**Hand-over after the visit: remote-controlled tracked mower**

The customer cuts road, canal and railway banks with its own crews and mends its machines in its own workshop. Two men have been hurt on steep ground, so the operator must now stand clear and steer by radio. We expect to sell 300 a year, this fleet included.

What they need:

- Cut 800 mm wide, with the height set from the handset over at least 30 to 130 mm.
- Work along banks of 45 degrees. They also want to drive straight up the same banks.
- At least 3 km/h on the flat, and no more than 15 kPa mean ground pressure, as the verges are soft.
- Fit their trailers: at most 1,350 mm long, 1,300 wide and 320 kg. At most 850 mm high at any cutting height, to pass under branches.
- Use the 608 cc, 12 kW vertical-shaft petrol engine they already stock: 25.4 mm shaft, 70 mm pilot, four M8 holes on a 176 mm square.
- 24 V electrics, to suit their service vans, and IP23. They keep their own 2.4 GHz, eight-channel handsets.
- Take a 1,000 N push at the front from saplings.
- A stop button on the machine, or loss of radio, must stop both travel and cutting.
- Stones and wire will damage the cutting parts. One fitter must renew those, and whatever drives them, at the roadside with hand tools and without lifting the engine off. Spares should be ordinary trade sizes where possible.

They will pay about €16,000, so our build cost has to stay near €7,000.

We have sawing, laser cutting, folding, tube bending, turning, milling, welding and powder coating in house. Outside we can call on foundries, forges, moulders for plastic and rubber, press shops, gear cutters, extruders, grinders, heat treaters and board assemblers.

**Design reasoning**

## What the bank asks of the machine

With the winch and clutch that the verdict calls for, I allow the full 320 kg, or 3,140 N, for loads.

- **Across 45 degrees:** the tracks' outer edges are about 560 mm from the centre line. Even with the centre of mass at 450 mm, it tips only at atan(560/450) = 51 degrees.
- **Straight up:** gravity at 30 degrees asks 3,140 × sin 30 / 2 = 785 N of each track.
- **Turning on the spot:** with friction of 0.7 and 800 mm of ground contact, the scrub moment is 0.7 × 3,140 × 0.8 / 4 = 440 N m. Over 990 mm between track centres that is 444 N a track.
- **Cutting:** 12 kW, less about 2 for the alternator at part load, leaves 5 kW for each of two cutters.

## Fitting an 800 mm cut into 1,350 mm

| Question | Chosen | Alternative, and why it loses |
|---|---|---|
| Deck position | Between the tracks | Ahead of them: the 714 mm deck makes the machine about 1,900 long |
| Cutters | Two, staggered | One of 800 mm needs a deck 221 mm longer: about 1,400 overall |
| Engine | On the deck, rising with it | On the frame: even if level at mid-lift, a belt would slant by 65 mm over 196 between shafts, or 18 degrees, at either end |
| Travel | Electric gearmotors | Hydraulic: pressure hoses must cross to the moving deck, and oil can leak beside water |
| Batteries | Lead | Lithium costs more, and the mass it saves is needed only if winch and clutch pass 42 kg |

The spindles stand 195 mm each side of the centre line and 166 apart lengthways. Their circles overlap by over 20 mm across the cut, yet the tips pass 11 mm apart. The deck is 826 wide in an 850 gap. Only 5.6 mm remains to the inner axle bolts, so the hangers must hold it sideways as well as up. How far they give under 120 × 9.81 × sin 45 = 832 N must still be calculated.

## Tracks that pull, wheels that share spares

Rubber tracks 140 mm wide give 3,140 / (2 × 140 × 800) = 14 kPa. Tracks of 230 would exceed the trailer's width.

Each sprocket has 11 teeth at 60 mm pitch, a working radius of 105 mm. Climbing at 30 degrees takes 785 × 0.105 = 82 N m against the gearmotor's 92 rated. Rolling drag uses the remainder, so long climbs need a heat test. Adding a turn's 47 N m stays under the 200 peak. At 94 rpm the speed is 94 × 0.66 m/min, or 3.7 km/h. The spring brake in each motor must hold 82 / 32 = 2.6 N m on a 30 degree bank, which its supplier has to confirm.

The sprocket load is taken as 2,600 N: 200 / 0.105 = 1,900 of drive, and the rest for preload. A 5 mm folded S355 housing carries the gearmotor, and a 6 mm gusset leads the pull into the rear brace. The gearmotor's supplier must confirm this radial load.

Twelve road wheels and four idlers share one bearing, 6204, and one axle. An M16 rod pushes each idler carrier forward, and lets it back 40 mm for fitting the track.

## Lifting the engine with the deck

Four bell cranks in two parallelograms keep the deck level lengthways. One 2,000 N self-locking actuator a side pushes the link. Its 78 mm of travel covers cuts of 20 to 150 mm in 13 seconds. Nothing keeps the two in step yet; each needs a position sensor, or the deck can tilt sideways.

Deck, engine and full tank weigh about 120 kg, or 589 N a side. At the lowest cut the actuator moves 0.423 mm for each millimetre of deck, and the 400 N gas spring 0.646. With 80 N from the guide spring, the actuator bears (589 − 80 − 400 × 0.646) / 0.423 = 590 N.

A caged buffer spring on either side of the trunnion yields to blows above 715 N. Without the gas springs the load would be 1,200 N, and the deck would sag into its buffers.

## Cutting parts a fitter can reach

Each cutter is a bar with two swinging knives, which fold back from a stone. At 3,300 rpm the tips reach 0.2065 × 346 = 71 m/s. The knives stay 71 mm from the rubber skirts, with a steel toe bar behind each skirt.

Each spindle has its own cogged B belt on 125 mm pulleys. At 21.6 m/s, 5 kW is a pull of 231 N. A sprung idler keeps the slack run tight, and the nut on its spring's eye bolt releases it. With the plug below the crankshaft removed, 18 mm remains between crank bolt and deck, just enough for the 17 mm wide belt. A cowl and a hatch open from above, so the engine stays put for knives and belts. Two pulleys are still trapped. The crank pulley must drop 44 mm and has 17: the deck's 50 mm hole must grow to pass its 133 mm rim, and a rib make way. The left spindle's needs 25 mm of lift and has 18, so the stand's lip must be cut back.

Spindles run in sealed 6205 bearings. The lower one locates the shaft and the upper one floats.

## Making 300 a year for €7,000 each

Press tools for the deck and box would be paid for by only 300 sets a year. Laser and brake need none, so nearly all plate work goes there. The wheels are different: 4,800 a year justify two moulds.

| Family | Material | Process, and what it asks |
|---|---|---|
| Frame tubes, beams | S235 | Sawn and welded; straight cuts and mitres, with saddles milled in the beams |
| Guard | S235 tube, 30 × 2.5 | Bars bent at 60 mm radius, hoops at 68; ends mitred or coped |
| Deck, stand, lugs | S235 | Laser, brake; constant thickness |
| Motor housings, blade bars | S355 | Laser; housings folded |
| Box, covers | DC01, 2 mm | Laser, brake |
| Sprockets; hubs, axles | C45 | Laser; turned |
| Knives | Wear steel, 450 HB | Laser, ground edges |
| Spindle housings | Cast iron | Sand-cast, bored from both ends |
| Wheels | PBT-GF30 | Moulded with draft, seats bored after |
| Skirts | Natural rubber | Die-cut |

PBT doesn't swell in wet grass, so damp doesn't loosen the bearings' 0.1 mm press fit. Warming by 30 K takes half of it, though, and creep more; an aged, warm wheel must be tested before the moulds are ordered.

Engine, gearmotors, tracks, actuators, gas springs, alternator, belts, pulleys and switchgear are bought.

## Power, stops and the cables between

Two 12 V, 40 Ah batteries in series give 24 V. The alternator returns 28 × 70 = 1,960 W, and the batteries cover peaks. The stop button opens the motor contactor and earths the magneto. The relay board's program does the same on the receiver's fail-safe signal. Both must also stop the winch and set its brake. After the button, nothing runs until the key is turned to "arm".

Grip ends at 35 degrees, and an operator who stands clear can't judge a bank that closely. A two-axis tilt sensor on the box's floor therefore reports to the motor controller, whose program lets the machine only go back the way it came once it leans beyond 30. The reading is smoothed against jolts; the limit has still to be tested on a bank.

Four cables to the deck hang in a loop between two cleats. Lamp leads run inside the rails through grommets. The electrical box has foam seals, a louvre and a filtered inlet.

## Building it, and taking it apart

1. Weld and coat the frame, then fit gearmotors, idler carriers and wheels.
2. Build the deck with spindles and idlers, then bolt on the stand with engine, alternator and tank.
3. Lower the frame over the deck and pin the lift.
4. Loop on the tracks with the outer wheels off, and tension them.
5. Fit electrics, batteries and covers.

Knives come off with one M12 bolt each. The rear hangers are slotted by 5 mm to absorb welding error.

## Verdict against the brief

The model that follows lacks five things called for here, and can't be released without them: the winch, the blade clutch, the lift's position sensors, the battery balancer, and the room to take off two pulleys.

| Target | Result |
|---|---|
| 800 mm cut | Met: 803 |
| Cut height 30–130 mm | Met: 20–150, from the handset |
| Along 45 degrees | Tipping met. **Grip missed on paper:** friction of 0.7 holds only to atan 0.7 = 35 degrees; grip and engine lubrication to be tested, and the engine's maker asked what tilt it allows |
| Straight up 45 degrees | **Missed.** It is estimated to tip back at about 43 degrees at the highest cut; limit 30, as grip ends at 35. Both along and up, a winch must hold it from the top of the bank, with 320 × 9.81 × sin 45 = 2,220 N; the line's lead-off point, the winch's mass (42 kg at most, clutch included) and the track torque have to be worked out. Beyond 30 degrees, or less if the grip test asks, the tilt sensor and motor controller let it only go back the way it came; the winch must tell the controller when its line is taut, to lift that limit |
| 3 km/h | Met: 3.7 |
| 15 kPa | Met: 14, with winch and clutch at 320 kg |
| 1,350 × 1,300 × 850 mm | Met without the winch: 1,182 × 1,143, and 733 high at the highest cut; 1,197 long with a fully stretched track. The winch's room has to be worked out |
| 320 kg | 255 estimated, nearer 278 by adding up groups, both without winch and clutch; to be weighed |
| Stocked engine, 24 V, handsets | Engine met: 25.4 mm pulley bore, 70 mm pilot, four M8 on a 176 mm square. 24 V met by two 12 V batteries, but the 12 V starter drains only one, so a balancer must be added; the handsets' pairing with the receiver to be tested |
| IP23 | To be tested |
| 1,000 N at the front | Lower bar alone: 1,000 × 804 / 4 / 1,372 = 146 MPa, below 235; hoops and welds to be tested |
| Stops | The button stops travel and engine; loss of radio, the winch's stop and cutter run-down to be tested |
| Roadside repair | **Missed for two pulleys** until deck and stand are cut back. Access provided to the rest; time to be tested. Belts, bearings and bolts are trade sizes; knives, bars and spindles are our own |
| €7,000 | Not costed, and must be before release, winch and clutch included; folded plate, lead batteries and trade-size drives serve it |

There is no blade clutch, so the starter also turns the cutters, even with someone beside them. The sprung idlers must become one: an actuator must slacken both belts, and a brake hold each cutter, before the starter can turn; room for actuator and brakes has to be worked out.

Two weaknesses stay open until the customer has answered on them. Nothing senses the machine's heading, so the operator corrects drift. A hard blow can move the deck about 12 mm, at the lowest cut, before its buffers go solid.

design.py (build123d, millimetres) builds the pieces and their assembly, and ends with product, the parts list, where each made piece names the folder of its shop programs. Its other words: bodies: what moves as one, the first standing still; joins: how the copies of a body hold; joints: a tree, each at 0 in the pose drawn; loops: pins that close a linkage; couples: gears, screws, belts and cables; followers: pushed along until they touch; springs: their two ends; cables: drawn only; order: each copy with the way it comes from, and how far; show: about six seconds of the product at work; yearly: how many are made in a year; spec: the ratings, loads, sizes and flows of such a product; drives: what moves each axis; tools: tool points with their payload. Part 1 of 5:

FILE: design.py
"""Remote-controlled hybrid tracked mower: 608 cc engine, two cutters, 800 mm cut.

x runs rearward from the idler axle, z up from the floor; the left side is -y.
"""

from bisect import bisect
from functools import cache
from itertools import accumulate
from math import acos, asin, atan2, copysign, cos, degrees, dist, hypot, radians, sin, tan

from build123d import *


SIDES = (-1, 1)  # left, right
BASE = (Align.CENTER, Align.CENTER, Align.MIN)
HANG = (Align.CENTER, Align.CENTER, Align.MAX)
EDGE, SEAT_EDGE, LEAD_IN, THREAD_EDGE = 0.5, 0.6, 1, 1.2  # chamfers
M6_HOLE, M10_HOLE, M12_HOLE, CLINCH_HOLE = 6.6, 10.5, 12.5, 8.7


def polar(radius, angle, about=(0, 0)):
    return (about[0] + radius * cos(radians(angle)), about[1] + radius * sin(radians(angle)))


def heading(a, b):
    return degrees(atan2(b[1] - a[1], b[0] - a[0]))


# Tracks and wheels
TRACK_Y, TRACK_W, TRACK_T, TRACK_LINKS = 495, 140, 18, 42
TREAD_H, GUIDE_H, CORD_DEPTH, DRAIN_D = 12, 26, 5, 6
RUN_Z = TRACK_T + TREAD_H
WHEEL_D, WHEEL_BOSS_D, WHEEL_RIM_D, WHEEL_XS = 140, 72, 112, (229, 535, 800)
IDLER_D, IDLER_BOSS_D, IDLER_RIM_D = 230, 92, 164
WHEEL_Z, IDLER_Z = RUN_Z + WHEEL_D / 2, RUN_Z + IDLER_D / 2
WHEEL_GAP, WHEEL_W, WHEEL_DISH, WHEEL_BOSS_H, WHEEL_HUB_H = 24, 32, 3, 37, 41
WHEEL_WALL, WHEEL_RIB, WHEEL_HUB_D, WHEEL_LIP_D, WHEEL_DRAFT, WHEEL_FILLET = 4, 2, 54, 40, 1, 1
WHEEL_BEARING = (20, 47, 14)  # 6204
WHEEL_SEAT_D = 46.9  # 0.1 tight; the wheels are of a polyester that does not swell in wet grass, and keep half of this when 30 K warm
CLIP_GROOVE_D, CLIP_GROOVE_W = 49.5, 1.85  # DIN 472, 47 x 1.75
SLEEVE_D, SLEEVE_END_D, SLEEVE_HALF = 35, 28, WHEEL_GAP + WHEEL_WALL
BEARINGS_END = SLEEVE_HALF + 2 * WHEEL_BEARING[2]
AXLE_D, AXLE_HALF = 19.95, 65
END_TAP, END_TAP_DEPTH, END_DRILL_D, END_DRILL_DEPTH = 10, 24, 8.5, 29  # M10 in the ends of axles and spindles
CAP_D, CAP_T, CAP_FACE, CAP_BOSS_D, CAP_RECESS_D = 50, 4, 70, 28, 20.5
CAP_H = CAP_FACE - BEARINGS_END

# Sprocket and track drive
SPROCKET_X, SPROCKET_Z, SPROCKET_D, SPROCKET_T, TEETH = 880, 247, 200, 10, 11
TOOTH_H, TOOTH_ROOT, TOOTH_TIP = 12, 26, 12
SPROCKET_WINDOW_R, SPROCKET_WINDOW_W = 72, 24
HUB_D, HUB_FLANGE_T, HUB_BARREL_D, HUB_L, HUB_PCD = 95, 12, 45, 42, 72
HUB_FACE_Y = TRACK_Y + SPROCKET_T / 2 + HUB_FLANGE_T
SHAFT_D, KEY_W, KEY_H, KEY_SHAFT_DEPTH, KEY_HUB_TO = 25, 8, 7, 4, 15.8  # DIN 6885, 8 x 7
GEAR_OFFSET, GEAR_ANGLE, GEAR_PCD, GEAR_NOSE_D, GEAR_T, MOTOR_D, MOTOR_L = 100, 81, 100, 60, 75, 110, 185
GEAR_BOLTS = [polar(GEAR_PCD / 2, 45 + 90 * k) for k in range(4)]

# Frame
TUBE, TUBE_WALL, TUBE_R = 40, 3, 4
RAIL_Y, RAIL_Z, FRONT_X, FRONT_HALF, CORNER_ANGLE = 390, 325, -85, 241, 38
RAIL_TOP, RAIL_BOTTOM, RAIL_IN, RAIL_OUT = RAIL_Z + TUBE / 2, RAIL_Z - TUBE / 2, RAIL_Y - TUBE / 2, RAIL_Y + TUBE / 2
CORNER_L = (RAIL_Y - FRONT_HALF) / sin(radians(CORNER_ANGLE))
RAIL_X = FRONT_X + CORNER_L * cos(radians(CORNER_ANGLE))
HOUSING_X0, HOUSING_X1, HOUSING_TOP, HOUSING_BOTTOM, HOUSING_T, HOUSING_R, HOUSING_DEEP = 755, 1012, 420, 175, 5, 8, 45
HOUSING_WINDOW, HOUSING_WINDOW_D, HOUSING_NOTCH = (885, 340), 96, (936, 354)
GEAR_FACE_Y = RAIL_OUT - HOUSING_T
REAR_TUBE_X = 978
BEAM_H, BEAM_X0, BEAM_X1, BEAM_BEVEL = 60, 165, 815, 45
BEAM_TOP = WHEEL_Z + BEAM_H
POST_XS, POST_W, POST_FOOT, BRACE_ANGLE = (330, 660), 30, 120, 38
PACKER_H = 20  # sets the front brace 26 below the track's top run, which may sag 15
POST_DROPS = list(zip(POST_XS, (PACKER_H, 0)))
POST_Y = TRACK_Y - TUBE / 2 - POST_W / 2
BRACE_L = (POST_Y - RAIL_Y) / sin(radians(BRACE_ANGLE))
KNEE_Z = RAIL_BOTTOM - BRACE_L * cos(radians(BRACE_ANGLE))
GUSSET_X, GUSSET_Y = POST_XS[1] + TUBE / 2, 400
GUSSET_T, GUSSET_H, GUSSET_LAP, GUSSET_SNIPE = 6, 55, 25, 5  # carries the track's pull from the motor housing into the rear brace
TRAY_X0, TRAY_Z, TRAY_T, TRAY_LIP = 657, 330, 3, 45
LAMP_LEAD_D, LAMP_LEAD_X, LAMP_LEAD_S = 10, 738, 170  # the lamps' leads run inside the rails, and come out this far along the corner tubes
UPRIGHT_X, UPRIGHT_TOP, LIGHT_WALL = 689, 513, 2

# Tensioner
SOCKET_X0, SOCKET_X1, CARRIER, CARRIER_X0, CARRIER_X1, END_PLATE_T = 190, 298, 35, -25, 303, 10
CARRIER_Z = BEAM_TOP + TUBE / 2
TENSION_LUG_X, TENSION_LUG_T, TENSION_ROD_L, TENSION_TRAVEL = 420, 10, 250, 40
IDLER_CHEEK_T, IDLER_CHEEK_R, IDLER_CHEEK_L, IDLER_CHEEK_H = 3, 25, 55, 45  # tie the idler's sleeve to its carrier

# Guard and lamps
GUARD_D, GUARD_WALL, GUARD_R, GUARD_X = 30, 2.5, 60, -95
GUARD_LOW_Z, GUARD_LOW_HALF, GUARD_TOP_Z, GUARD_TOP_HALF = 433, 268, 545, 200
GUARD_APEX, GUARD_JOINT = (25, 402, 534), 0.6  # the top bar meets the lower bar this far up its arm
HOOP_R, HOOP_TOP_L, HOOP_FALL, HOOP_TURN, HOOP_FOOT_Z = 68, 78, 8, 127, 329
PLATE_T, PLATE_TOP_HALF, PLATE_LOW_HALF = 2, 203, 256
LAMP_X, LAMP_Y, LAMP_Z, LAMP_D, LAMP_AHEAD = 88, 338, 417, 88, 6  # the bowl stands ahead of its stud, 10 clear of the crank at the highest cut
LAMP_PLATE, LAMP_PLATE_T = (68, 116, 312, 385), 4  # from x, to x, from y, to y

# Lift
LIFT_Y, PIVOT_XS, PIVOT_Z = 350, (133, 525), 373
LINK_ARM, DECK_ARM = (29, 66), (110, -20)  # the bell crank's two pins, from its pivot
CUT_H, CUT_RANGE = 80, (20, 150)
CRANK_T, CRANK_R, CRANK_BAR, CRANK_Y = 8, 17, 23, 334
PIN_HOLE, PIN_D, PIN_HEAD_D, PIN_HEAD_H, PIN_GROOVE_D, PIN_GROOVE_W, PIN_TIP = 12, 11.8, 20, 3, 9, 1.3, 3  # DIN 6799, size 9
BUSH_D, PLAY = 20, 0.5
LUG_T, LUG_L, LUG_H, LUG_SPAN, LUG_YS = 5, 80, 43, 52, (373, 402)
LINK_W, LINK_H, LINK_T, LINK_EAR_R = 40, 28, 3, 13
LINK_L = PIVOT_XS[1] - PIVOT_XS[0]
LINK_AT = (PIVOT_XS[0] + LINK_ARM[0], PIVOT_Z + LINK_ARM[1])
LINK_GAS_HOLE, LINK_SPARE_X, LINK_TRUNNION = (87, 9), 318, (205, 60)
TRUNNION_D, TRUNNION_HOLE, TRUNNION_FLATS, TRUNNION_FLAT_L, FORK_L = 25, 15.5, 20, 26, 38
TRUNNION_GROOVE_D, TRUNNION_GROOVE_W, TRUNNION_CLIP_T = 23.9, 1.3, 1.2  # DIN 471, 25 x 1.2
TRUNNION_AT = (LINK_AT[0] + LINK_TRUNNION[0], LINK_AT[1] + LINK_TRUNNION[1])
EYE_AT, EYE_W, EYE_LUG_T = (653, 486), 20, 4
ACTUATOR_L, ACTUATOR_NOSE = dist(EYE_AT, TRUNNION_AT), 152
# Each buffer presses its washer on the land with 715 N, so the trunnion stands fast under the deck's weight and yields up to 5 mm to a blow
BUFFER_D, BUFFER_WIRE, BUFFER_L, BUFFER_FREE, BUFFER_COILS = 23, 4.5, 46, 52.5, 6
LAND_D, LAND_L = 15, TRUNNION_FLATS + 0.2
WASHER_12_T, TOMMY_D = 2.5, 6  # a cross hole holds a round rod while its thread is tightened
COLLAR_D, COLLAR_L, COLLAR_FLATS, COLLAR_FLAT_L = 22, 36, 19, 14
EXTENSION_STUB, EXTENSION_THREAD, STUD_D = 18, 26, 12
EXTENSION_SHANK = 2 * BUFFER_L + LAND_L + 3 * WASHER_12_T
EXTENSION_TIP = EXTENSION_SHANK + 17
LAND_Z = BUFFER_L + WASHER_12_T
COLLAR_AT = ACTUATOR_L - LAND_L / 2 - LAND_Z
GAS_FOOT = (PIVOT_XS[1] - LUG_SPAN, PIVOT_Z)
GAS_HEAD = (LINK_AT[0] + LINK_GAS_HOLE[0], LINK_AT[1] + LINK_GAS_HOLE[1])
GAS_L, GAS_EYE_T, SPACER_D, SPACER_BORE, SPACER_L = dist(GAS_FOOT, GAS_HEAD), 10, 12, 8.5, 11
PIVOT_GRIP = LUG_YS[1] + LUG_T - CRANK_Y + PLAY
HANGER_T, HANGER_FOOT = 8, (-40, 20)  # they also hold the deck sideways on a slope
HANGER_SLOT = 5  # the rear hangers' pins float this much along the deck, for the weldments' tolerances
HANGER_Y = CRANK_Y - PLAY - HANGER_T
DECK_GRIP = CRANK_Y + CRANK_T - HANGER_Y
PIVOT_BUSH_L, LINK_BUSH_L = LUG_YS[0] - CRANK_Y, LINK_W - 2 * LINK_T - 2 * PLAY
GUIDE_X, GUIDE_Y, GUIDE_D = 331, 302, 16
GUIDE_SLOT = (-42, 7)  # where the rod meets the ends of its slot; with the deck it swings from -34 to 2
GUIDE_PLATE_Z, GUIDE_PLATE_T, GUIDE_PLATE_XS = 309, 5, (-66, 35)
SLIDE_WASHER_D, SLIDE_WASHER_T = 37, 3
GUIDE_SPRING_D, GUIDE_SPRING_WIRE, GUIDE_SPRING_L, GUIDE_SPRING_FREE, GUIDE_SPRING_COILS = 28, 2, 112, 190, 16
GUIDE_SPRING_Z = GUIDE_PLATE_Z + GUIDE_PLATE_T + SLIDE_WASHER_T
GUIDE_SHOULDER, GUIDE_THREAD, GUIDE_WASHER_T = GUIDE_SPRING_Z + GUIDE_SPRING_L, 22, 3
STOP_SLEEVE_D, STOP_SLEEVE_WALL = 22, 2.5  # inside the guide spring
STOP_SLEEVE_L = GUIDE_SPRING_L - (CUT_H - CUT_RANGE[0]) - 2  # the deck comes down on it 2 below its lowest cut

# Deck
DECK_X0, DECK_X1, DECK_HALF, DECK_TOP, DECK_BOTTOM, DECK_T, SHOULDER = 16, 730, 413, 222, 72, 3, 75
RIB_XS, RIB_H, DOUBLER_T, DOUBLER_W = (222, 373, 524), 50, 5, 150  # ribs and doublers take the spindles' moments to the side walls
TOE_BAR_D, TOE_BAR_WALL = 25, 2  # behind each skirt, level with the knives: it stops flaps and feet
BAND_T, BAND_W, SKIRT_T, SKIRT_BOTTOM, SKIRT_FLAPS, STRIP_T, STRIP_W = 4, 36, 5, 66, 10, 3, 32
SKIRT_HOLE, SLIT_TOP, SLIT_YS = 7, 172, [DECK_HALF * (2 * k / SKIRT_FLAPS - 1) for k in range(1, SKIRT_FLAPS)]
SKIRT_BOLTS = [(0, 205)] + [(s * y, z) for y, z in ((163, 205), (315, 205), (393, 143)) for s in SIDES]
STAND_X0, STAND_X1, STAND_Y0, STAND_Y1, STAND_TOP, STAND_T, STAND_LIP = 112, 610, -153, 270, 315, 5, 36
STAND_BOLT_YS, STAND_BOLT_Z, UPSTAND_T, UPSTAND_H = (-65, 55, 158, 236), 255, 8, 50
STAND_FOOT_Y, STAND_FOOT_L, STAND_FOOT_X, STAND_SLOT = -100, 37, STAND_X1 + 23, 6  # the rear wall's foot is bolted down through slots
HATCH_R, HATCH_LAP, HATCH_EAR, HATCH_T, HATCH_BOLT_Y = 72, 8, 26, 2, 230  # the right pulley, its belt and its housing's bolts are reached here
SOCKET_HOLE_D = 50  # under the crankshaft's bolt
COWL_X0, COWL_X1, COWL_Y, COWL_H, COWL_T, COWL_FOOT = 205, 428, -272, 54, 2, 24
COWL_BOLTS = [(x, y) for x in (COWL_X0 - 14, COWL_X1 + 14) for y in (-250, -180)]

# Cutters
SPINDLES = ((290, -195), (456, 195))  # the knives stay 71 from the skirts, beyond the reach of a flap
CUTTER_D, KNIFE_PIVOT_R, KNIFE_W, KNIFE_T, KNIFE_BEVEL, KNIFE_EDGE = 410, 125, 50, 4, 25, 50
KNIFE_REACH = CUTTER_D / 2 - KNIFE_PIVOT_R
KNIFE_BUSH_D, KNIFE_BUSH_FLANGE_D, KNIFE_BUSH_FLANGE_T, KNIFE_BUSH_L = 22, 35, 5, KNIFE_T + 0.5
KNIFE_HEAD_D = 26.9  # ISO 10642, M12: the head lies flush in the bush, 3 above the deck's edge
BAR_Z, BAR_T, BAR_W, BAR_BOLT_R = CUT_H + KNIFE_BUSH_L, 8, 56, 27
BLADE_HUB_D, BLADE_HUB_H, CUP_D, CUP_H, RING_D, RING_BORE, RING_T, END_WASHER_T = 80, 26, 72, 10, 32, 25.3, 4, 5
BLADE_HUB_Z = BAR_Z + BAR_T
SPINDLE_BEARING = (25, 52, 15)  # 6205
CASE_Z0, CASE_Z1 = BLADE_HUB_Z + BLADE_HUB_H + RING_T, DECK_TOP + 4
CASE_D, CASE_BORE, CASE_SEAT_D, CASE_FLANGE_D, CASE_FLANGE_T, CASE_PCD = 66, 45, 52.015, 120, 10, 100  # H7 seats
CASE_FLOAT = 0.3  # the lower bearing is set in retaining compound and locates the spindle; the upper one slides, this far off its shoulder
CASE_L, CASE_SPIGOT = CASE_Z1 - CASE_Z0, CASE_Z1 - DECK_TOP + DECK_T + DOUBLER_T
CASE_BOLTS = [polar(CASE_PCD / 2, 45 + 90 * k) for k in range(4)]
SPINDLE_END, SPINDLE_MID_D, SPINDLE_SEAT_D, SPINDLE_END_D, SPINDLE_KEY_L, SPINDLE_KEY_AT = 44, 30, 25.01, 24.98, 20, 14  # k5 under the bearings
SPINDLE_Z0 = CASE_Z0 + SPINDLE_BEARING[2] - SPINDLE_END
SPINDLE_L = CASE_L + 2 * (SPINDLE_END - SPINDLE_BEARING[2])

# Belt drives
# Each cutter has its own belt and its own jockey, inside the slack run: 130 degrees of wrap or more, 250 N, 5 kW a belt and 8 before it slips
BELT_Z, GROOVE_PITCH, PULLEY_D, ALTERNATOR_PULLEY_D, PULLEY_H, RIM_HALF = 250, 19, 125, 70, 30, 11
BELT_ZS, CHARGE_BELT_Z = (BELT_Z, BELT_Z + GROOVE_PITCH), BELT_Z + 2 * GROOVE_PITCH
BELT_B, BELT_A = (17, 11, 4.2), (13, 8, 3.3)  # width, height, pitch line below the back
JOCKEYS, JOCKEY_D, JOCKEY_H, JOCKEY_BUSH_D = ((396, -68), (252, 150)), 102, 25, 22
ARM_PIVOTS, ARM_TAILS, ARM_HEEL, ARM_Z, ARM_T, ARM_W = ((392, 28), (348, 180)), ((455, -122), (400, 296)), 45, DECK_TOP + 3, 10, 32
ARM_SWING, ARM_TAKE_UP, ARM_POST_D, ARM_JOURNAL_D = 8, 14, 32, 16  # swung in, a jockey lets its belt lift off; swung out, it takes up 35 mm on the left and 23 on the right
ANCHOR_D, ANCHOR_H, ANCHOR_GROOVE_Z = 10, 30, 24
JOCKEY_SPRING_D, JOCKEY_SPRING_WIRE, JOCKEY_SPRING_L, JOCKEY_SPRING_FREE, JOCKEY_SPRING_COILS = 25, 3, 148, 95, 18  # 220 N
ADJUSTER_L, ADJUSTER_EYE_D, ADJUSTER_EYE_T, ADJUSTER_Z = 120, 18, 9, 241  # DIN 444, M8
ADJUSTER_RELEASE, ADJUSTER_TAKE_UP, ADJUSTER_LUG_S, ADJUSTER_LUG_T = 50, 39, 30, 8  # its nut lets the spring go slack, or sets it to length again as the belt stretches

# Engine, alternator and tank
ENGINE_X, ENGINE_BOLTS, ENGINE_PILOT_D = 266, [(x, y) for x in (-88, 88) for y in (-88, 88)], 70
CRANKSHAFT_D, CRANK_KEY, CRANK_PULLEY_Z = 25.4, 6.35, BELT_Z + 2  # 1 inch shaft, 1/4 inch key, 7/16-20 UNF
SHROUD_Y, SHROUD_Z, SCREEN_Z, SCREEN_D, SCREEN_H, SCREEN_DOME = 10, 195, 315, 208, 24, 9
SHROUD_ROWS = [(-296, 72, 236), (-286, 96, 264), (-258, 110, 287), (-200, 115, 299), (-130, 120, 303), (-70, 134, 304), (0, 144, 304), (60, 132, 304), (108, 96, 302), (136, 44, 294)]
SPINE_ROWS = [(-300, 54, 236), (-290, 64, 267), (-261, 70, 292), (-200, 74, 306), (-130, 82, 310), (-60, 100, 311), (-20, 104, 311)]
LABEL_XS, LABEL_HALF, RELIEF = (-250, -150), 52, 1.5  # the recess on the shroud; the ribs on the air cleaner stand as high
CLEANER_Y, CLEANER_Z, CLEANER_BAND = -180, 172, 24
CLEANER_ROWS = [(-284, 20, 232), (-272, 36, 246), (-240, 45, 258), (-180, 47, 275), (-120, 46, 284), (-84, 40, 283), (-66, 24, 272)]
ALTERNATOR_X, ALTERNATOR_D, ALTERNATOR_EAR, ALTERNATOR_EAR_T, NUT_BAR_T = 495, 136, 82, 16, 8
TANK_X, TANK_Z, TANK_L, TANK_W, TANK_UP, TANK_DOWN = 542, 544, 202, 282, 62, 62
TANK_LEG_X, TANK_LEG_Y, TANK_LEG_T, TANK_LEG_W, TANK_HEAD_W, TANK_BOLT_X, TANK_BOLT_Y = 550, 150, 6, 44, 104, 36, 168
TANK_FOOT_BOLTS, THROTTLE_BOLT_X, THROTTLE_Z = ((-11, 120), (11, 120)), 43, 512
TANK_BRACE_ZS, TANK_BRACE_T, TANK_BRACE_BAR = (330, 478), 3, 28  # a cross between the legs keeps the tank's sway above 100 Hz
LEG_CLEAT_Z, CLEAT_T, CLEAT_WAYS, TAB_W, TAB_T, TAB_Z = 420, 12, (40, 50, 60, 70), 24, 6, 432  # the cleats at the ends of the deck's cable loop

# Box and cover
BOX_X0, BOX_X1, BOX_HALF, BOX_TOP, BOX_T, BOX_SLOPE = 772, 1028, 365, 616, 2, 21
BOX_FLOOR_Z, BOX_LIP, LID_LIP = 440, 34, 26
ARCH_AT, ARCH_R = (904, 357), 78
GROMMETS, GROMMET_HOLE = [(-312, 530), (-63, 520), (63, 520), (-130, 532), (252, 530), (282, 530), (0, 530), (312, 530)], 20
FLOOR_GROMMETS, FLOOR_GROMMET_HOLE, MOTOR_CABLE_D = [(960, -82), (960, 82)], 32, 18
INLET_AT, INLET_PAD, CORNER_SEAL = (982, -300), (64, 104, 10), (22, 10, 24)
COVER_X0, COVER_X1, COVER_NOTCH_X, COVER_HALF, COVER_NOTCH_HALF, COVER_TOP, COVER_LIP, COVER_T = 587, 756, 655, 362, 222, 611, 21, 2
COVER_BOLT_XS, COVER_BOLT_Y = (631, 738), 329
BRACKET_W, BRACKET_T, BRACKET_R, BRACKET_L, BRACKET_H, BRACKET_BOLT_Y, BRACKET_BOLT_Z = 56, 6, 9, 160, 56, 14, 567
PAD_W, PAD_H, PAD_T = 62, 42, 8
HINGE_YS, HINGE_S, HINGE_L, HINGE_PIN_Z, HINGE_HOLES = (-200, 200), BOX_LIP + 1, 50, 4, ((13, -15), (13, 15))  # s runs down the lid's slope
STOP_AT, KEY_AT, PANEL_HOLE = (90, 0), (78, -124), 22.3
LID_BOLT_YS, LID_BOLT_Z, PILOT = (-250, 250), 502, 3.3
SEAL_S, FRONT_SEAL_W, SIDE_SEAL_W, SIDE_SEAL_L, SEAL_T, SEAL_GAP, LEDGE_H = HINGE_S - 10, 20, 14, 226, 4, 2.8, 25  # the lid squeezes its foam by 30%

# Electrics
BATTERY, BATTERY_X, BATTERY_Y = (106, 222, 171), (TRAY_X0 + BOX_X0) / 2, 114
LINER_T, LINER_Z = 1.5, (10, 40)  # the foam just fills the gap round a battery, which lifts out by its handle
STRAP_X, STRAP_W, STRAP_T, STRAP_ROD_Y, CHEEK_Y, CHEEK_H = 680, 25, 3, 237, 228, 130
BATTERY_TOP = TRAY_Z + BATTERY[2]
FLOOR_TOP = BOX_FLOOR_Z + BOX_T
BREAKER_AT, BREAKER_W, DIN_RAIL_L, DIN_RAIL_HOLES = (890, -300), 18, 90, ((0, -36), (0, 36))
BLOCK_AT, BLOCK_HOLES = (870, -170), ((0, -44), (0, 44))
CONTROLLER_AT, CONTROLLER_HOLES = (870, 205), [(x, y) for x in (-40, 40) for y in (-82, 82)]
RECEIVER_AT, RECEIVER_HOLES = (985, -190), ((0, -32), (0, 32))
TILT_AT, TILT_HOLES = (985, 270), ((0, -26), (0, 26))
CONTACTOR_AT, CONTACTOR_EAR = (-250, 520), 36
BOARD_AT, BOARD_SIZE, BOARD_T, STANDOFF_H = (868, 0), (110, 150), 2, 10
BOARD_PORTS = {"supply": (-32, -68), "coil": (-10, -68), "left": (22, -68), "right": (22, 68), "fan": (-24, 68), "engine": (-48, 24), "stop": (48, 38), "key": (48, 18), "receiver": (48, -26)}
BOARD_HOLE_D = 3.2
BOARD_HOLES = [(x, y) for x in (-50, 50) for y in (-70, 0, 70)]
FAN_AT, FAN_S, FAN_T, FAN_PITCH, LOUVRE_T = (850, 505), 80, 25, 71.5, 8
POST_H, FUSE_REACH, FUSE_S, BLADE_FUSE_S, FUSE_BAR_T = 12, 30, 22, 14, 3
FAN_HOLES = [(x * FAN_PITCH / 2, y * FAN_PITCH / 2) for x in SIDES for y in SIDES]


# ---------------------------------------------------------------- features that many pieces share


def at(x, y, z, up=(0, 0, 1), along=None):
    """A place: the piece's origin, the way its z points, and the way its x points."""
    return Plane((x, y, z), x_dir=along or ((1, 0, 0) if abs(up[0]) < 0.9 else (0, 1, 0)), z_dir=up).location


def spin(*points, mode=Mode.ADD):
    """Revolves the outline (radius, z) about z."""
    with BuildSketch(Plane.XZ) as outline:
        Polygon(*points, align=None)
    revolve(outline.sketch, Axis.Z, mode=mode)


def rod(a, b, d, mode=Mode.ADD):
    """A cylinder from point a to point b."""
    a, b = Vector(a), Vector(b)
    add(Solid.make_cylinder(d / 2, (b - a).length, Plane(a, z_dir=b - a)), mode=mode)


def block(a, b, corner=0, mode=Mode.ADD):
    """A box from corner a to corner b, with its upright edges rounded."""
    with BuildSketch(Plane.XY.offset(a[2])) as plan, Locations(((a[0] + b[0]) / 2, (a[1] + b[1]) / 2)):
        RectangleRounded(b[0] - a[0], b[1] - a[1], corner) if corner else Rectangle(b[0] - a[0], b[1] - a[1])
    extrude(plan.sketch, b[2] - a[2], mode=mode)


def pierce(plane, spots, d, depth):
    """Round holes from the plane along its normal; a negative depth goes against it."""
    with BuildSketch(plane) as holes, Locations(*spots):
        Circle(d / 2)
    extrude(holes.sketch, depth, mode=Mode.SUBTRACT)


def fold(wall, a, b, t, angle=90, leg=0, r=None):
    """Bends sheet of thickness t, at an inner radius r (or t), along the edge a-b of a wall that lies left of it; a positive angle folds toward the wall's normal.
    Adds a plain leg if asked, and gives the leg's plane: x along the edge from its middle, y away from the bend."""
    a, b = wall.from_local_coords(a), wall.from_local_coords(b)
    start, width = Plane((a + b) / 2, x_dir=a - b, z_dir=wall.z_dir), (a - b).length
    axis = Axis(start.origin + start.z_dir * ((r or t) + t if angle > 0 else -(r or t)), start.x_dir * copysign(1, angle))
    edge = Face(Wire.make_polygon([a, b, b + start.z_dir * t, a + start.z_dir * t]))
    add(Solid.revolve(edge, abs(angle), axis))
    plane = Plane(Vertex(start.origin).rotate(axis, abs(angle)).center(), x_dir=start.x_dir, z_dir=start.z_dir.rotate(Axis((0, 0, 0), axis.direction), abs(angle)))
    if leg:
        add(Solid.make_box(width, leg, t, plane.shift_origin(plane.origin - plane.x_dir * width / 2)))
    return plane


def setback(t, angle=90, r=None):
    """From a bend's start to its sharp outer corner."""
    return ((r or t) + t) * tan(radians(abs(angle)) / 2)


def runs(wheels):
    """The outward normal's angle on each straight of a belt that goes anticlockwise round wheels (centre, radius); a negative radius presses on its back."""
    return [heading(a, b) - degrees(acos((ra - rb) / dist(a, b))) for (a, ra), (b, rb) in zip(wheels, wheels[1:] + wheels[:1])]


def wraps(wheels):
    """For each wheel: the normal's angle where the belt comes on, and how far it turns."""
    normals = runs(wheels)
    return [(on, (off - on) % 360 if r > 0 else -((on - off) % 360)) for (_, r), on, off in zip(wheels, normals[-1:] + normals, normals)]


def belt_outline(wheels, out=0):
    """The face inside a belt that lies so far outside the wheels."""
    arcs = [[polar(r + out, on + turn * k / 2, centre) for k in range(3)] for (centre, r), (on, turn) in zip(wheels, wraps(wheels))]
    return Face(Wire([e for a, b in zip(arcs, arcs[1:] + arcs[:1]) for e in (Edge.make_three_point_arc(*a), Edge.make_line(a[2], b[0]))]))


def box_tube(w, h, wall, length, start=0, end=0, bevel=0):
    """Rectangular tube along x, w along y; start and end are mitres in plan, bevel slopes the far end in elevation."""
    with BuildPart() as tube:
        with BuildSketch(Plane.YZ.offset(-h - w)):
            RectangleRounded(w, h, TUBE_R)
            RectangleRounded(w - 2 * wall, h - 2 * wall, TUBE_R - wall, mode=Mode.SUBTRACT)
        extrude(amount=length + 2 * (h + w))
        split(bisect_by=Plane((0, 0, 0), z_dir=(1, -tan(radians(start)), 0)), keep=Keep.TOP)
        split(bisect_by=Plane((length, 0, 0), z_dir=(1, -tan(radians(end)), -tan(radians(bevel)))), keep=Keep.BOTTOM)
    return tube.part


def ring(outer, inner, height):
    with BuildPart() as part:
        Cylinder(outer / 2, height, align=BASE)
        Hole(inner / 2)
    return part.part


def hexagon(flats, z, height):
    """A hexagon with its corners turned off."""
    with BuildPart() as head:
        with BuildSketch(Plane.XY.offset(z)):
            RegularPolygon(flats / 2, 6, major_radius=False)
        extrude(amount=height)
        spin((0, z), (flats * 0.6, z), (flats * 0.6, z + height - flats * 0.07), (flats * 0.48, z + height), (0, z + height), mode=Mode.INTERSECT)
    return head.part


def keyway(height, width=KEY_W, to=KEY_HUB_TO, z=0):
    """A hub's keyway, toward +x."""
    block((0, -width / 2, z), (to, width / 2, z + height), mode=Mode.SUBTRACT)


def key_seat(radius, z, length, width=KEY_W, depth=KEY_SHAFT_DEPTH):
    """A shaft's round-ended keyway, on its +x side."""
    with BuildSketch(Plane.YZ.offset(radius - depth)) as seat, Locations((0, z)):
        SlotOverall(length, width, rotation=90)
    extrude(seat.sketch, 2 * depth, mode=Mode.SUBTRACT)


def hump(rows, y, z, full):
    """A smooth, flat-bottomed body along x through rows (x, half width, top), centred on y and standing on z; full: 2 an ellipse, 6 nearly square."""
    steps = [hypot(b[0] - a[0], max(abs(b[1] - a[1]), abs(b[2] - a[2]))) for a, b in zip(rows, rows[1:])]
    rates = [[(v - u) / h for u, v in zip(a, b)] for a, b, h in zip(rows, rows[1:], steps)]
    slopes = [rates[0], *([2 * p * q / (p + q) if p * q > 0 else 0 for p, q in zip(a, b)] for a, b in zip(rates, rates[1:])), rates[-1]]
    marks, sections = [0, *accumulate(steps)], []
    for s in (marks[-1] * i / 23 for i in range(24)):
        k = min(bisect(marks, s) - 1, len(steps) - 1)
        t, h = (s - marks[k]) / steps[k], steps[k]
        x, half, top = [(1 + 2 * t) * (1 - t) ** 2 * a + t * (1 - t) ** 2 * h * p + t * t * (3 - 2 * t) * b + t * t * (t - 1) * h * q for a, b, p, q in zip(rows[k], rows[k + 1], slopes[k], slopes[k + 1])]
        rays = [polar(1, 180 * i / 16) for i in range(17)]
        reach = [(abs(c) ** full + abs(v) ** full) ** (-1 / full) for c, v in rays]
        points = [Vector(x, y + half * c * r, z + (top - z) * v * r) for (c, v), r in zip(rays, reach)]
        sections.append(Wire([Edge.make_spline(points, parameters=list(range(17))), Edge.make_line(points[-1], points[0])]))
    return Solid.make_loft(sections)


# ---------------------------------------------------------------- standard parts

HEX = {4: (7, 2.8, 3.2, 5), 5: (8, 3.5, 4.7, 6.2), 6: (10, 4, 5.2, 7), 8: (13, 5.3, 6.8, 9.2), 10: (16, 6.4, 8.4, 11.4), 11.11: (15.9, 7, 0, 0), 12: (18, 7.5, 10.8, 14.4), 16: (24, 10, 14.8, 0)}  # flats, head, nut, lock nut
FLANGE = {6: (14.2, 6.6), 8: (18, 8.1)}  # DIN 6921: flange, head


def shank(d, length, point=0.6):
    spin((0, 0), (d / 2, 0), (d / 2, point - length), (max(d / 2 - point, 0.4), -length), (0, -length))


@cache
def make_bolt(d, length):
    with BuildPart() as bolt:
        add(hexagon(HEX[d][0], 0, HEX[d][1]))
        shank(d, length)
    return bolt.part


@cache
def make_flange_bolt(d, length):
    with BuildPart() as bolt:
        add(hexagon(HEX[d][0], 0, FLANGE[d][1]))
        spin((0, 0), (FLANGE[d][0] / 2, 0), (FLANGE[d][0] / 2, 1.2), (HEX[d][0] / 2 - 0.5, 2.3), (0, 2.3))
        shank(d, length)
    return bolt.part


@cache
def make_countersunk_bolt(d, length, head):
    with BuildPart() as bolt:
        spin((0, 0), (head / 2, 0), (d / 2, (d - head) / 2), (0, (d - head) / 2))
        shank(d, length)
        with BuildSketch():
            RegularPolygon(d / 3, 6, major_radius=False)
        extrude(amount=-4.3, mode=Mode.SUBTRACT)
    return bolt.part


@cache
def make_eye_bolt():
    """The origin is the eye, its hole along x."""
    with BuildPart() as bolt:
        rod((-ADJUSTER_EYE_T / 2, 0, 0), (ADJUSTER_EYE_T / 2, 0, 0), ADJUSTER_EYE_D)
        fillet(bolt.edges().filter_by(GeomType.CIRCLE), 3)
        rod((0, 0, 0), (0, 0, ADJUSTER_L), 8)
        chamfer(bolt.edges().group_by(Axis.Z)[-1], SEAT_EDGE)
        rod((-ADJUSTER_EYE_T, 0, 0), (ADJUSTER_EYE_T, 0, 0), 8, Mode.SUBTRACT)
    return bolt.part


@cache
def make_nut(d, height=None):
    with BuildPart() as nut:
        add(hexagon(HEX[d][0], 0, height or HEX[d][2]))
        Hole(d / 2)
    return nut.part


@cache
def make_lock_nut(d):
    flats, _, height, tall = HEX[d]
    with BuildPart() as nut:
        add(hexagon(flats, 0, height))
        spin((0, height), (flats * 0.47, height), (flats * 0.4, tall), (0, tall))
        Hole(d / 2)
    return nut.part


@cache
def make_dome_nut():
    with BuildPart() as nut:
        add(hexagon(10, 0, 4.8))
        rod((0, 0, 4.8), (0, 0, 7.25), 9.5)
        with Locations((0, 0, 7.25)):
            Sphere(4.75)
        pierce(Plane.XY, [(0, 0)], 6, 7.2)
    return nut.part


@cache
def make_castle_nut():
    with BuildPart() as nut:
        add(hexagon(24, 0, 13))
        rod((0, 0, 13), (0, 0, 19), 22)
        with Locations((0, 0, 13)), PolarLocations(0, 3, angular_range=180):
            Box(30, 4.5, 6, align=BASE, mode=Mode.SUBTRACT)
        Hole(8)
    return nut.part


@cache
def make_split_pin():
    with BuildPart() as pin:
        with BuildLine(Plane.YZ) as wire:  # its legs are opened after fitting; the half-round wire is drawn round
            FilletPolyline((-6, -29), (-1, -24.5), (-1, 0), (-3.6, 3.4), (0, 7.5), (3.6, 3.4), (1, 0), (1, -24.5), (6, -29), radius=1.6)
        path = wire.wire()
        with BuildSketch(Plane(path @ 0, z_dir=path % 0)):
            Circle(0.8)
        sweep(path=path)
    return pin.part


@cache
def make_pan_screw(d, length, head, height, point=0.5):
    with BuildPart() as screw:
        spin((0, 0), (head / 2, 0), (head / 2, height / 2), (head / 3, height), (0, height))
        with Locations((0, 0, height)), PolarLocations(0, 2, angular_range=180):
            Box(head / 2, d / 4, height, mode=Mode.SUBTRACT)
        shank(d, length, point)
    return screw.part


@cache
def make_washer(bore, outer, t):
    return ring(outer, bore, t)


@cache
def make_threaded_rod(d, length):
    with BuildPart() as bar:
        shank(d, length)
    return bar.part


@cache
def make_inner_ring(size):
    with BuildPart() as inner:
        add(ring(size[0] + 0.32 * (size[1] - size[0]), size[0], size[2]))
        chamfer(inner.edges().filter_by(GeomType.CIRCLE).group_by(SortBy.RADIUS)[0], SEAT_EDGE)
    return inner.part


@cache
def make_outer_ring(size):
    with BuildPart() as outer:
        Cylinder(size[1] / 2, size[2], align=BASE)
        chamfer(outer.edges().filter_by(GeomType.CIRCLE), SEAT_EDGE)
        for z, depth in ((0, 0.3), (size[2], -0.3)):  # the seals stand back from the faces
            pierce(Plane.XY.offset(z), [(0, 0)], size[1] - 0.22 * (size[1] - size[0]), depth)
        Hole((size[0] + 0.32 * (size[1] - size[0])) / 2 + 0.05)
    return outer.part


@cache
def make_circlip():
    with BuildPart() as clip:
        with BuildSketch():
            Circle(CLIP_GROOVE_D / 2)
            with Locations((0, -0.9)):
                Circle(21.2, mode=Mode.SUBTRACT)
            with Locations((-6.1, -20), (6.1, -20)):
                Circle(2.8)
                Circle(1.25, mode=Mode.SUBTRACT)
            Rectangle(7.3, 30, align=(Align.CENTER, Align.MAX), mode=Mode.SUBTRACT)
        extrude(amount=1.75)
    return clip.part


@cache
def make_shaft_circlip():
    with BuildPart() as clip:
        with BuildSketch():
            with Locations((0, 0.6)):
                Circle(TRUNNION_GROOVE_D / 2 + 2.4)
            with Locations((-3.3, -14.5), (3.3, -14.5)):
                Circle(2.4)
                Circle(1, mode=Mode.SUBTRACT)
            Circle(TRUNNION_GROOVE_D / 2, mode=Mode.SUBTRACT)
            Rectangle(2, 30, align=(Align.CENTER, Align.MAX), mode=Mode.SUBTRACT)
        extrude(amount=TRUNNION_CLIP_T)
    return clip.part


@cache
def make_e_clip():
    with BuildPart() as clip:
        with BuildSketch():
            Circle(9.25)
            Circle(PIN_GROOVE_D / 2, mode=Mode.SUBTRACT)
            Polygon((0, -3.8), (2.4, -3.8), (10, -6), (10, 6), (2.4, 3.8), (0, 3.8), align=None, mode=Mode.SUBTRACT)
        extrude(amount=1.1)
    return clip.part


@cache
def make_key(length, width=KEY_W, height=KEY_H):
    with BuildPart() as key:
        with BuildSketch():
            SlotOverall(length, width)
        extrude(amount=height)
    return key.part


@cache
def make_lead_grommet():
    r = LAMP_LEAD_D / 2
    with BuildPart() as grommet:
        spin((3, 1.5), (r + 1, 1.5), (r + 2, 0), (r, 0), (r, -TUBE_WALL), (r + 0.8, -TUBE_WALL), (r + 0.8, -TUBE_WALL - 0.5), (r - 0.5, -TUBE_WALL - 2), (3, -TUBE_WALL - 2))
    return grommet.part


@cache
def make_grommet(bore, hole):
    # Its membrane closes round the cable; drawn as pierced by the thickest
    r = hole / 2
    with BuildPart() as grommet:
        spin((r - 2.5, 2), (r + 1.5, 2), (r + 2.5, 1), (r + 2.5, 0), (r, 0), (r, -BOX_T), (r + 1.3, -BOX_T), (r + 1.3, -BOX_T - 0.6), (r - 0.5, -BOX_T - 3), (r - 2.5, -BOX_T - 3),
             (r - 2.5, -BOX_T), (bore / 2, -1.5), (bore / 2, -0.5), (r - 2.5, 0))
    return grommet.part


@cache
def make_blind_grommet(t):
    """Closes a socket's hole in sheet of thickness t."""
    r = SOCKET_HOLE_D / 2
    with BuildPart() as plug:
        spin((0, 2.5), (r + 3, 2.5), (r + 4, 1.5), (r + 4, 0), (r, 0), (r, -t), (r + 1.3, -t), (r + 1.3, -t - 0.6), (r - 1, -t - 3), (r - 3, -t - 3), (r - 3, 0), (0, 0))
    return plug.part


@cache
def make_clinch_nut():
    # Pressed in, its knurled ring drives the sheet into an undercut in its shank; neither is drawn
    with BuildPart() as nut:
        spin((3, -0.9), (CLINCH_HOLE / 2, -0.9), (CLINCH_HOLE / 2, 0), (5.5, 0), (5.5, 4), (3, 4))
    return nut.part


@cache
def make_cable_cleat():
    # Its rubber lining closes round each cable; drawn with the thickest in every way
    with BuildPart() as cleat:
        block((-9, -9, 0), (CLEAT_WAYS[-1] + 8, 9, CLEAT_T), 4)
        Hole(M6_HOLE / 2)
        pierce(Plane.XY, [(x, 0) for x in CLEAT_WAYS], 8, CLEAT_T)
    return cleat.part


@cache
def make_tube_plug():
    # Its ribs, 0.5 proud all round, grip the tube; they are drawn pressed flat
    inside = TUBE / 2 - LIGHT_WALL
    with BuildPart() as plug:
        block((-TUBE / 2, -TUBE / 2, 0), (TUBE / 2, TUBE / 2, 5), TUBE_R)
        fillet(plug.faces().sort_by(Axis.Z)[-1].edges(), 2)
        block((-inside, -inside, -13), (inside, inside, 0), TUBE_R - LIGHT_WALL)
        block((3 - inside, 3 - inside, -13), (inside - 3, inside - 3, 0), mode=Mode.SUBTRACT)
    return plug.part


@cache
def make_standoff():
    with BuildPart() as standoff:
        with BuildSketch():
            RegularPolygon(2.75, 6, major_radius=False)
            Circle(1.5, mode=Mode.SUBTRACT)
        extrude(amount=STANDOFF_H)
    return standoff.part


# ---------------------------------------------------------------- frame

FRONT_MITRE, RAIL_MITRE = (90 - CORNER_ANGLE) / 2, CORNER_ANGLE / 2
SAWN = {  # w, h, wall, length, and the mitres at its start and end
    "front bar": (TUBE, TUBE, TUBE_WALL, 2 * FRONT_HALF, -FRONT_MITRE, FRONT_MITRE),
    "corner tube": (TUBE, TUBE, TUBE_WALL, CORNER_L, FRONT_MITRE, -RAIL_MITRE),
    "rail": (TUBE, TUBE, TUBE_WALL, HOUSING_X0 - RAIL_X, RAIL_MITRE, 0),
    "rear tube": (TUBE, TUBE, LIGHT_WALL, 2 * GEAR_FACE_Y, 0, 0),
    "beam": (TUBE, BEAM_H, TUBE_WALL, BEAM_X1 - BEAM_X0, 0, 0, -BEAM_BEVEL),
    "post": (POST_W, TUBE, TUBE_WALL, KNEE_Z - POST_FOOT, 0, -BRACE_ANGLE / 2),
    "brace": (POST_W, TUBE, TUBE_WALL, BRACE_L, BRACE_ANGLE / 2, BRACE_ANGLE),
    "brace packer": (TUBE, TUBE, TUBE_WALL, PACKER_H, 0, 0),
    "upright": (TUBE, TUBE, LIGHT_WALL, UPRIGHT_TOP - TRAY_Z, 0, 0),
    "tension socket": (TUBE, TUBE, LIGHT_WALL, SOCKET_X1 - SOCKET_X0, 0, 0),
    "idler carrier": (CARRIER, CARRIER, TUBE_WALL, CARRIER_X1 - CARRIER_X0, 0, 0),
}


@cache
def make_front_bar():
    return box_tube(*SAWN["front bar"])


@cache
def make_corner_tube():
    with BuildPart() as tube:
        add(box_tube(*SAWN["corner tube"]))
        with Locations((LAMP_LEAD_S, 0)):
            Hole(LAMP_LEAD_D / 2)
    return tube.part


@cache
def make_rail():
    with BuildPart() as rail:
        add(box_tube(*SAWN["rail"]))
        with Locations((LAMP_LEAD_X - RAIL_X, 0)):
            Hole(LAMP_LEAD_D / 2)
    return rail.part


@cache
def make_rear_tube():
    return box_tube(*SAWN["rear tube"])


@cache
def make_beam():
    with BuildPart() as beam:
        add(box_tube(*SAWN["beam"]))
        pierce(Plane.XZ.offset(-TUBE / 2), [(x - BEAM_X0, -BEAM_H / 2) for x in WHEEL_XS], SLEEVE_D, TUBE)  # saddles for the axle sleeves
    return beam.part


@cache
def make_post():
    return box_tube(*SAWN["post"])


@cache
def make_brace():
    return box_tube(*SAWN["brace"])


@cache
def make_brace_packer():
    return box_tube(*SAWN["brace packer"])


@cache
def make_rail_gusset():
    """Stands under the rail from the rear brace to the housing, and laps under the brace's sloping face. The origin is on the rail's underside, at the brace's back."""
    length, slope = HOUSING_X0 - GUSSET_X, radians(BRACE_ANGLE)
    lap_top = -(GUSSET_Y + GUSSET_T / 2 - RAIL_Y + POST_W / 2 / cos(slope)) / tan(slope)
    with BuildPart() as gusset:
        with BuildSketch() as outline:
            Polygon((0, 0), (0, lap_top), (-GUSSET_LAP, lap_top), (-GUSSET_LAP, lap_top - GUSSET_SNIPE), (-GUSSET_LAP / 2, -GUSSET_H), (length, -GUSSET_H), (length, 0), align=None)
            chamfer(outline.vertices().group_by(Axis.Y)[-1], GUSSET_SNIPE)  # clears the rail's own beads
        extrude(amount=GUSSET_T / 2, both=True)
    return gusset.part


@cache
def make_upright():
    return box_tube(*SAWN["upright"])


@cache
def make_tension_socket():
    return box_tube(*SAWN["tension socket"])


@cache
def make_idler_carrier():
    return box_tube(*SAWN["idler carrier"])


@cache
def make_idler_cheek():
    """Laps the carrier's side and rings the axle's sleeve. The origin is the axle."""
    r, underside = IDLER_CHEEK_R, CARRIER_Z - CARRIER / 2 - IDLER_Z
    with BuildPart() as cheek:
        with BuildSketch():
            Polygon((-r, 0), polar(r, -55), (IDLER_CHEEK_L, underside), (IDLER_CHEEK_L, IDLER_CHEEK_H), (-r, IDLER_CHEEK_H), align=None)
            Circle(r)
            Circle(SLEEVE_D / 2 + 0.1, mode=Mode.SUBTRACT)
        extrude(amount=IDLER_CHEEK_T / 2, both=True)
    return cheek.part


@cache
def make_left_housing():
    """Carries a gearmotor. The origin is the output axis, on the outer face."""
    t, back = HOUSING_T, setback(HOUSING_T, r=HOUSING_R)
    x0, x1, top, bottom = HOUSING_X0 + back - SPROCKET_X, HOUSING_X1 - back - SPROCKET_X, HOUSING_TOP - back - SPROCKET_Z, HOUSING_BOTTOM - SPROCKET_Z
    front_end, rear_end = bottom + 15, bottom + 85
    web = Plane.XY.offset(-t)
    with BuildPart() as housing:
        with BuildSketch(web):
            Polygon((x0, top), (x0, front_end), (-40, bottom), (45, bottom), (x1, rear_end), (x1, top), align=None)
            Circle(GEAR_NOSE_D / 2 + 0.25, mode=Mode.SUBTRACT)
            with PolarLocations(GEAR_PCD / 2, 4, GEAR_ANGLE + 45):
                Circle(5.5, mode=Mode.SUBTRACT)
            with Locations((HOUSING_WINDOW[0] - SPROCKET_X, HOUSING_WINDOW[1] - SPROCKET_Z)):
                Circle(HOUSING_WINDOW_D / 2, mode=Mode.SUBTRACT)
            with Locations((HOUSING_NOTCH[0] - SPROCKET_X, HOUSING_NOTCH[1] - SPROCKET_Z)):
                Circle(16, mode=Mode.SUBTRACT)
        extrude(amount=t)
        for a, b in (((x1 - 1, top), (x0 + 1, top)), ((x0, top - 1), (x0, front_end)), ((x1, rear_end), (x1, top - 1))):
            fold(web, a, b, t, -90, HOUSING_DEEP - back, HOUSING_R)
    return housing.part


@cache
def make_right_housing():
    with BuildPart() as housing:
        add(make_left_housing().mirror(Plane.XY))
    return housing.part

@cache
def make_battery_tray():
    """Also the frame's cross member. The origin is on its floor, under the front face."""
    t, back, floor = TRAY_T, setback(TRAY_T), Plane.XY.offset(-TRAY_T)
    x0, x1, rear = back, BOX_X0 - TRAY_X0 - back, BOX_HALF - 2 * BOX_T
    with BuildPart() as tray:
        with BuildSketch(floor):
            side = [(x0, RAIL_IN), (HOUSING_X0 - TRAY_X0 - 1, RAIL_IN), (HOUSING_X0 - TRAY_X0 - 1, rear), (x1, rear)]
            Polygon(*[(x, -y) for x, y in side], *reversed(side), align=None)
        extrude(amount=t)
        fold(floor, (x0, RAIL_IN), (x0, -RAIL_IN), t, 90, TRAY_LIP - t)
        fold(floor, (x1, -rear), (x1, rear), t, 90, TRAY_LIP - t)
        pierce(floor, [(STRAP_X - TRAY_X0, s * STRAP_ROD_Y) for s in SIDES], 6.6, t)
    return tray.part


@cache
def make_battery_cheek():
    """Stands in the tray between the batteries, and at each end."""
    with BuildPart() as cheek:
        with BuildSketch() as outline:
            Rectangle(BOX_X0 - TRAY_X0 - 2 * TRAY_T, CHEEK_H, align=(Align.CENTER, Align.MIN))
            chamfer(outline.vertices().group_by(Axis.Y)[0], TRAY_T)
            fillet(outline.vertices().group_by(Axis.Y)[-1], 12)
        extrude(amount=TRAY_T / 2, both=True)
    return cheek.part


@cache
def make_cleat_tab():
    with BuildPart() as tab:
        block((-TAB_W / 2, -TAB_W / 2, 0), (TAB_W / 2, TAB_W / 2, TAB_T), 3)
        Hole(3)  # M6
    return tab.part


@cache
def make_pivot_lug():
    """The origin is the crank's pivot; the second hole takes the gas spring."""
    with BuildPart() as lug:
        with BuildSketch() as outline:
            with Locations((LUG_SPAN / 2, RAIL_TOP - PIVOT_Z)):
                Rectangle(LUG_L, LUG_H, align=(Align.CENTER, Align.MIN))
            fillet(outline.vertices().group_by(Axis.Y)[-1], 12)
            Circle(PIN_HOLE / 2, mode=Mode.SUBTRACT)
            with Locations((LUG_SPAN, 0)):
                Circle(4.25, mode=Mode.SUBTRACT)
        extrude(amount=LUG_T / 2, both=True)
    return lug.part


@cache
def make_actuator_lug():
    with BuildPart() as lug:
        with BuildSketch() as outline:
            with Locations((UPRIGHT_X - TUBE / 2 - EYE_AT[0], 0)):
                Rectangle(28, 30, align=(Align.MAX, Align.CENTER))
            fillet(outline.vertices().group_by(Axis.X)[0], 12)
            Circle(4.1, mode=Mode.SUBTRACT)
        extrude(amount=EYE_LUG_T / 2, both=True)
    return lug.part


@cache
def make_tension_lug():
    with BuildPart() as lug:
        with BuildSketch() as outline:
            Rectangle(TUBE, TUBE)
            fillet(outline.vertices().group_by(Axis.Y)[-1], 10)
            Circle(8.5, mode=Mode.SUBTRACT)
        extrude(amount=TENSION_LUG_T)
    return lug.part


@cache
def make_carrier_end():
    with BuildPart() as end:
        block((-CARRIER / 2, -CARRIER / 2, 0), (CARRIER / 2, CARRIER / 2, END_PLATE_T), TUBE_R)
        Hole(8)  # M16
    return end.part


@cache
def make_guide_plate():
    """The origin is the guide rod as it stands; +y is toward the rail."""
    with BuildPart() as plate:
        with BuildSketch() as outline:
            with Locations((GUIDE_PLATE_XS[0], RAIL_IN - GUIDE_Y)):
                Rectangle(GUIDE_PLATE_XS[1] - GUIDE_PLATE_XS[0], RAIL_IN - GUIDE_Y + 22, align=(Align.MIN, Align.MAX))
            fillet(outline.vertices().group_by(Axis.Y)[0], 20)
            with Locations((sum(GUIDE_SLOT) / 2, 0)):
                SlotOverall(GUIDE_SLOT[1] - GUIDE_SLOT[0] + GUIDE_D, GUIDE_D + 6, mode=Mode.SUBTRACT)
        extrude(amount=GUIDE_PLATE_T / 2, both=True)
    return plate.part


@cache
def make_lamp_plate():
    x0, x1, y0, y1 = LAMP_PLATE
    with BuildPart() as plate:
        with BuildSketch() as outline:
            Polygon(*[(x - LAMP_X, y - LAMP_Y) for x, y in ((x0, y0), (x1, y0), (x1, y1 + 15), (x0, y1 - 15))], align=None)
            fillet(outline.vertices(), 6)
            Circle(4.5, mode=Mode.SUBTRACT)
        extrude(amount=LAMP_PLATE_T / 2, both=True)
    return plate.part


# ---------------------------------------------------------------- guard; its pieces are built about the middle of the lower bar

GUARD_AT = Vector(GUARD_X, 0, GUARD_LOW_Z)
APEX, LOW_KNEE, TOP_KNEE = Vector(GUARD_APEX) - GUARD_AT, Vector(0, GUARD_LOW_HALF, 0), Vector(0, GUARD_TOP_HALF, GUARD_TOP_Z - GUARD_LOW_Z)
LOW_WAY = (APEX - LOW_KNEE).normalized()
BAR_JOINT = LOW_KNEE + (APEX - LOW_KNEE) * GUARD_JOINT
HOOP_WAY = Vector(0, *polar(1, -HOOP_FALL))
APEX_MITRE = (LOW_WAY + HOOP_WAY).normalized()
HOOP_FOOT = Vector(APEX.X, FRONT_HALF + (GUARD_APEX[0] - FRONT_X) * tan(radians(CORNER_ANGLE)) + TUBE / 2 / cos(radians(CORNER_ANGLE)), HOOP_FOOT_Z - GUARD_LOW_Z)
FOOT_MITRE = Vector(*polar(1, 90 + CORNER_ANGLE), 0)
TRIM = 20  # the bender leaves half of this or a little more at each mitred end


def other_side(v):
    return Vector(v.X, -v.Y, v.Z)


def guard_tube(path):
    with BuildPart() as tube:
        with BuildSketch(Plane(path @ 0, z_dir=path % 0)):
            Circle(GUARD_D / 2)
            Circle(GUARD_D / 2 - GUARD_WALL, mode=Mode.SUBTRACT)
        sweep(path=path)
    return tube.part


def guard_bow(knee, end):
    with BuildLine() as path:
        FilletPolyline(other_side(end), other_side(knee), knee, end, radius=GUARD_R)
    return path.wire()


def lower_bar_path():
    return guard_bow(LOW_KNEE, APEX + LOW_WAY * TRIM / 2)


def top_bar_path():
    return guard_bow(TOP_KNEE, BAR_JOINT)


def hoop_path():
    """The right hoop: out from the apex, round, and in to the frame's corner tube."""
    spot = lambda p: Vector(APEX.X, *p)
    top = polar(HOOP_TOP_L, -HOOP_FALL, (APEX.Y, APEX.Z))
    centre = polar(HOOP_R, -HOOP_FALL - 90, top)
    middle, end = (polar(HOOP_R, 90 - HOOP_FALL - turn, centre) for turn in (HOOP_TURN / 2, HOOP_TURN))
    knee = polar((end[1] - HOOP_FOOT.Z) / sin(radians(HOOP_FALL + HOOP_TURN)), -HOOP_FALL - HOOP_TURN, end)
    with BuildLine() as path:
        Line(APEX - HOOP_WAY * TRIM / 2, spot(top))
        ThreePointArc(spot(top), spot(middle), spot(end))
        FilletPolyline(spot(end), spot(knee), HOOP_FOOT - Vector(0, TRIM * 0.7, 0), radius=HOOP_R)
    return path.wire()


def face_off(point, normal):
    """Mitres a tube's end: takes away what lies beyond the plane there."""
    rod(point, point + normal * 2 * TRIM, 2 * GUARD_D, Mode.SUBTRACT)


@cache
def make_lower_bar():
    with BuildPart() as bar:
        add(guard_tube(lower_bar_path()))
        face_off(APEX, APEX_MITRE)
        face_off(other_side(APEX), other_side(APEX_MITRE))
    return bar.part


@cache
def make_top_bar():
    with BuildPart() as bar:
        add(guard_tube(top_bar_path()))
        for flip in (lambda v: v, other_side):  # coped to the lower bar
            rod(flip(BAR_JOINT - LOW_WAY * 2 * GUARD_D), flip(BAR_JOINT + LOW_WAY * 2 * GUARD_D), GUARD_D + 0.1, Mode.SUBTRACT)
    return bar.part


@cache
def make_right_hoop():
    with BuildPart() as hoop:
        add(guard_tube(hoop_path()))
        face_off(APEX, -APEX_MITRE)
        face_off(HOOP_FOOT, -FOOT_MITRE)
    return hoop.part


@cache
def make_left_hoop():
    with BuildPart() as hoop:
        add(make_right_hoop().mirror(Plane.XZ))
    return hoop.part


@cache
def make_guard_plate():
    top = GUARD_TOP_Z - GUARD_LOW_Z + 2
    with BuildPart() as plate:
        with BuildSketch() as outline:
            Polygon((-PLATE_LOW_HALF, -2), (PLATE_LOW_HALF, -2), (PLATE_TOP_HALF, top), (-PLATE_TOP_HALF, top), align=None)
            fillet(outline.vertices(), 3)
        extrude(amount=PLATE_T)
    return plate.part


# ---------------------------------------------------------------- running gear

TRACK_WHEELS = [((0, IDLER_Z), IDLER_D / 2), ((WHEEL_XS[-1], WHEEL_Z), WHEEL_D / 2), ((SPROCKET_X, SPROCKET_Z), SPROCKET_D / 2)]
TOOTH_ANGLE = wraps(TRACK_WHEELS)[2][0] + wraps(TRACK_WHEELS)[2][1] / 2  # one tooth stands in the middle of the wrap


def track_places(shift):
    """One place a link on the track's running face, z outward."""
    cord = Wire(belt_outline(TRACK_WHEELS, CORD_DEPTH).outer_wire())
    start = cord.param_at_point(Vector(*polar(SPROCKET_D / 2 + CORD_DEPTH, TOOTH_ANGLE, TRACK_WHEELS[2][0])))
    spots = [(start + (k + shift) / TRACK_LINKS) % 1 for k in range(TRACK_LINKS)]
    return [Plane(cord @ u, x_dir=cord % u, z_dir=(cord % u).cross(Vector(0, 0, 1))).offset(-CORD_DEPTH).location for u in spots]
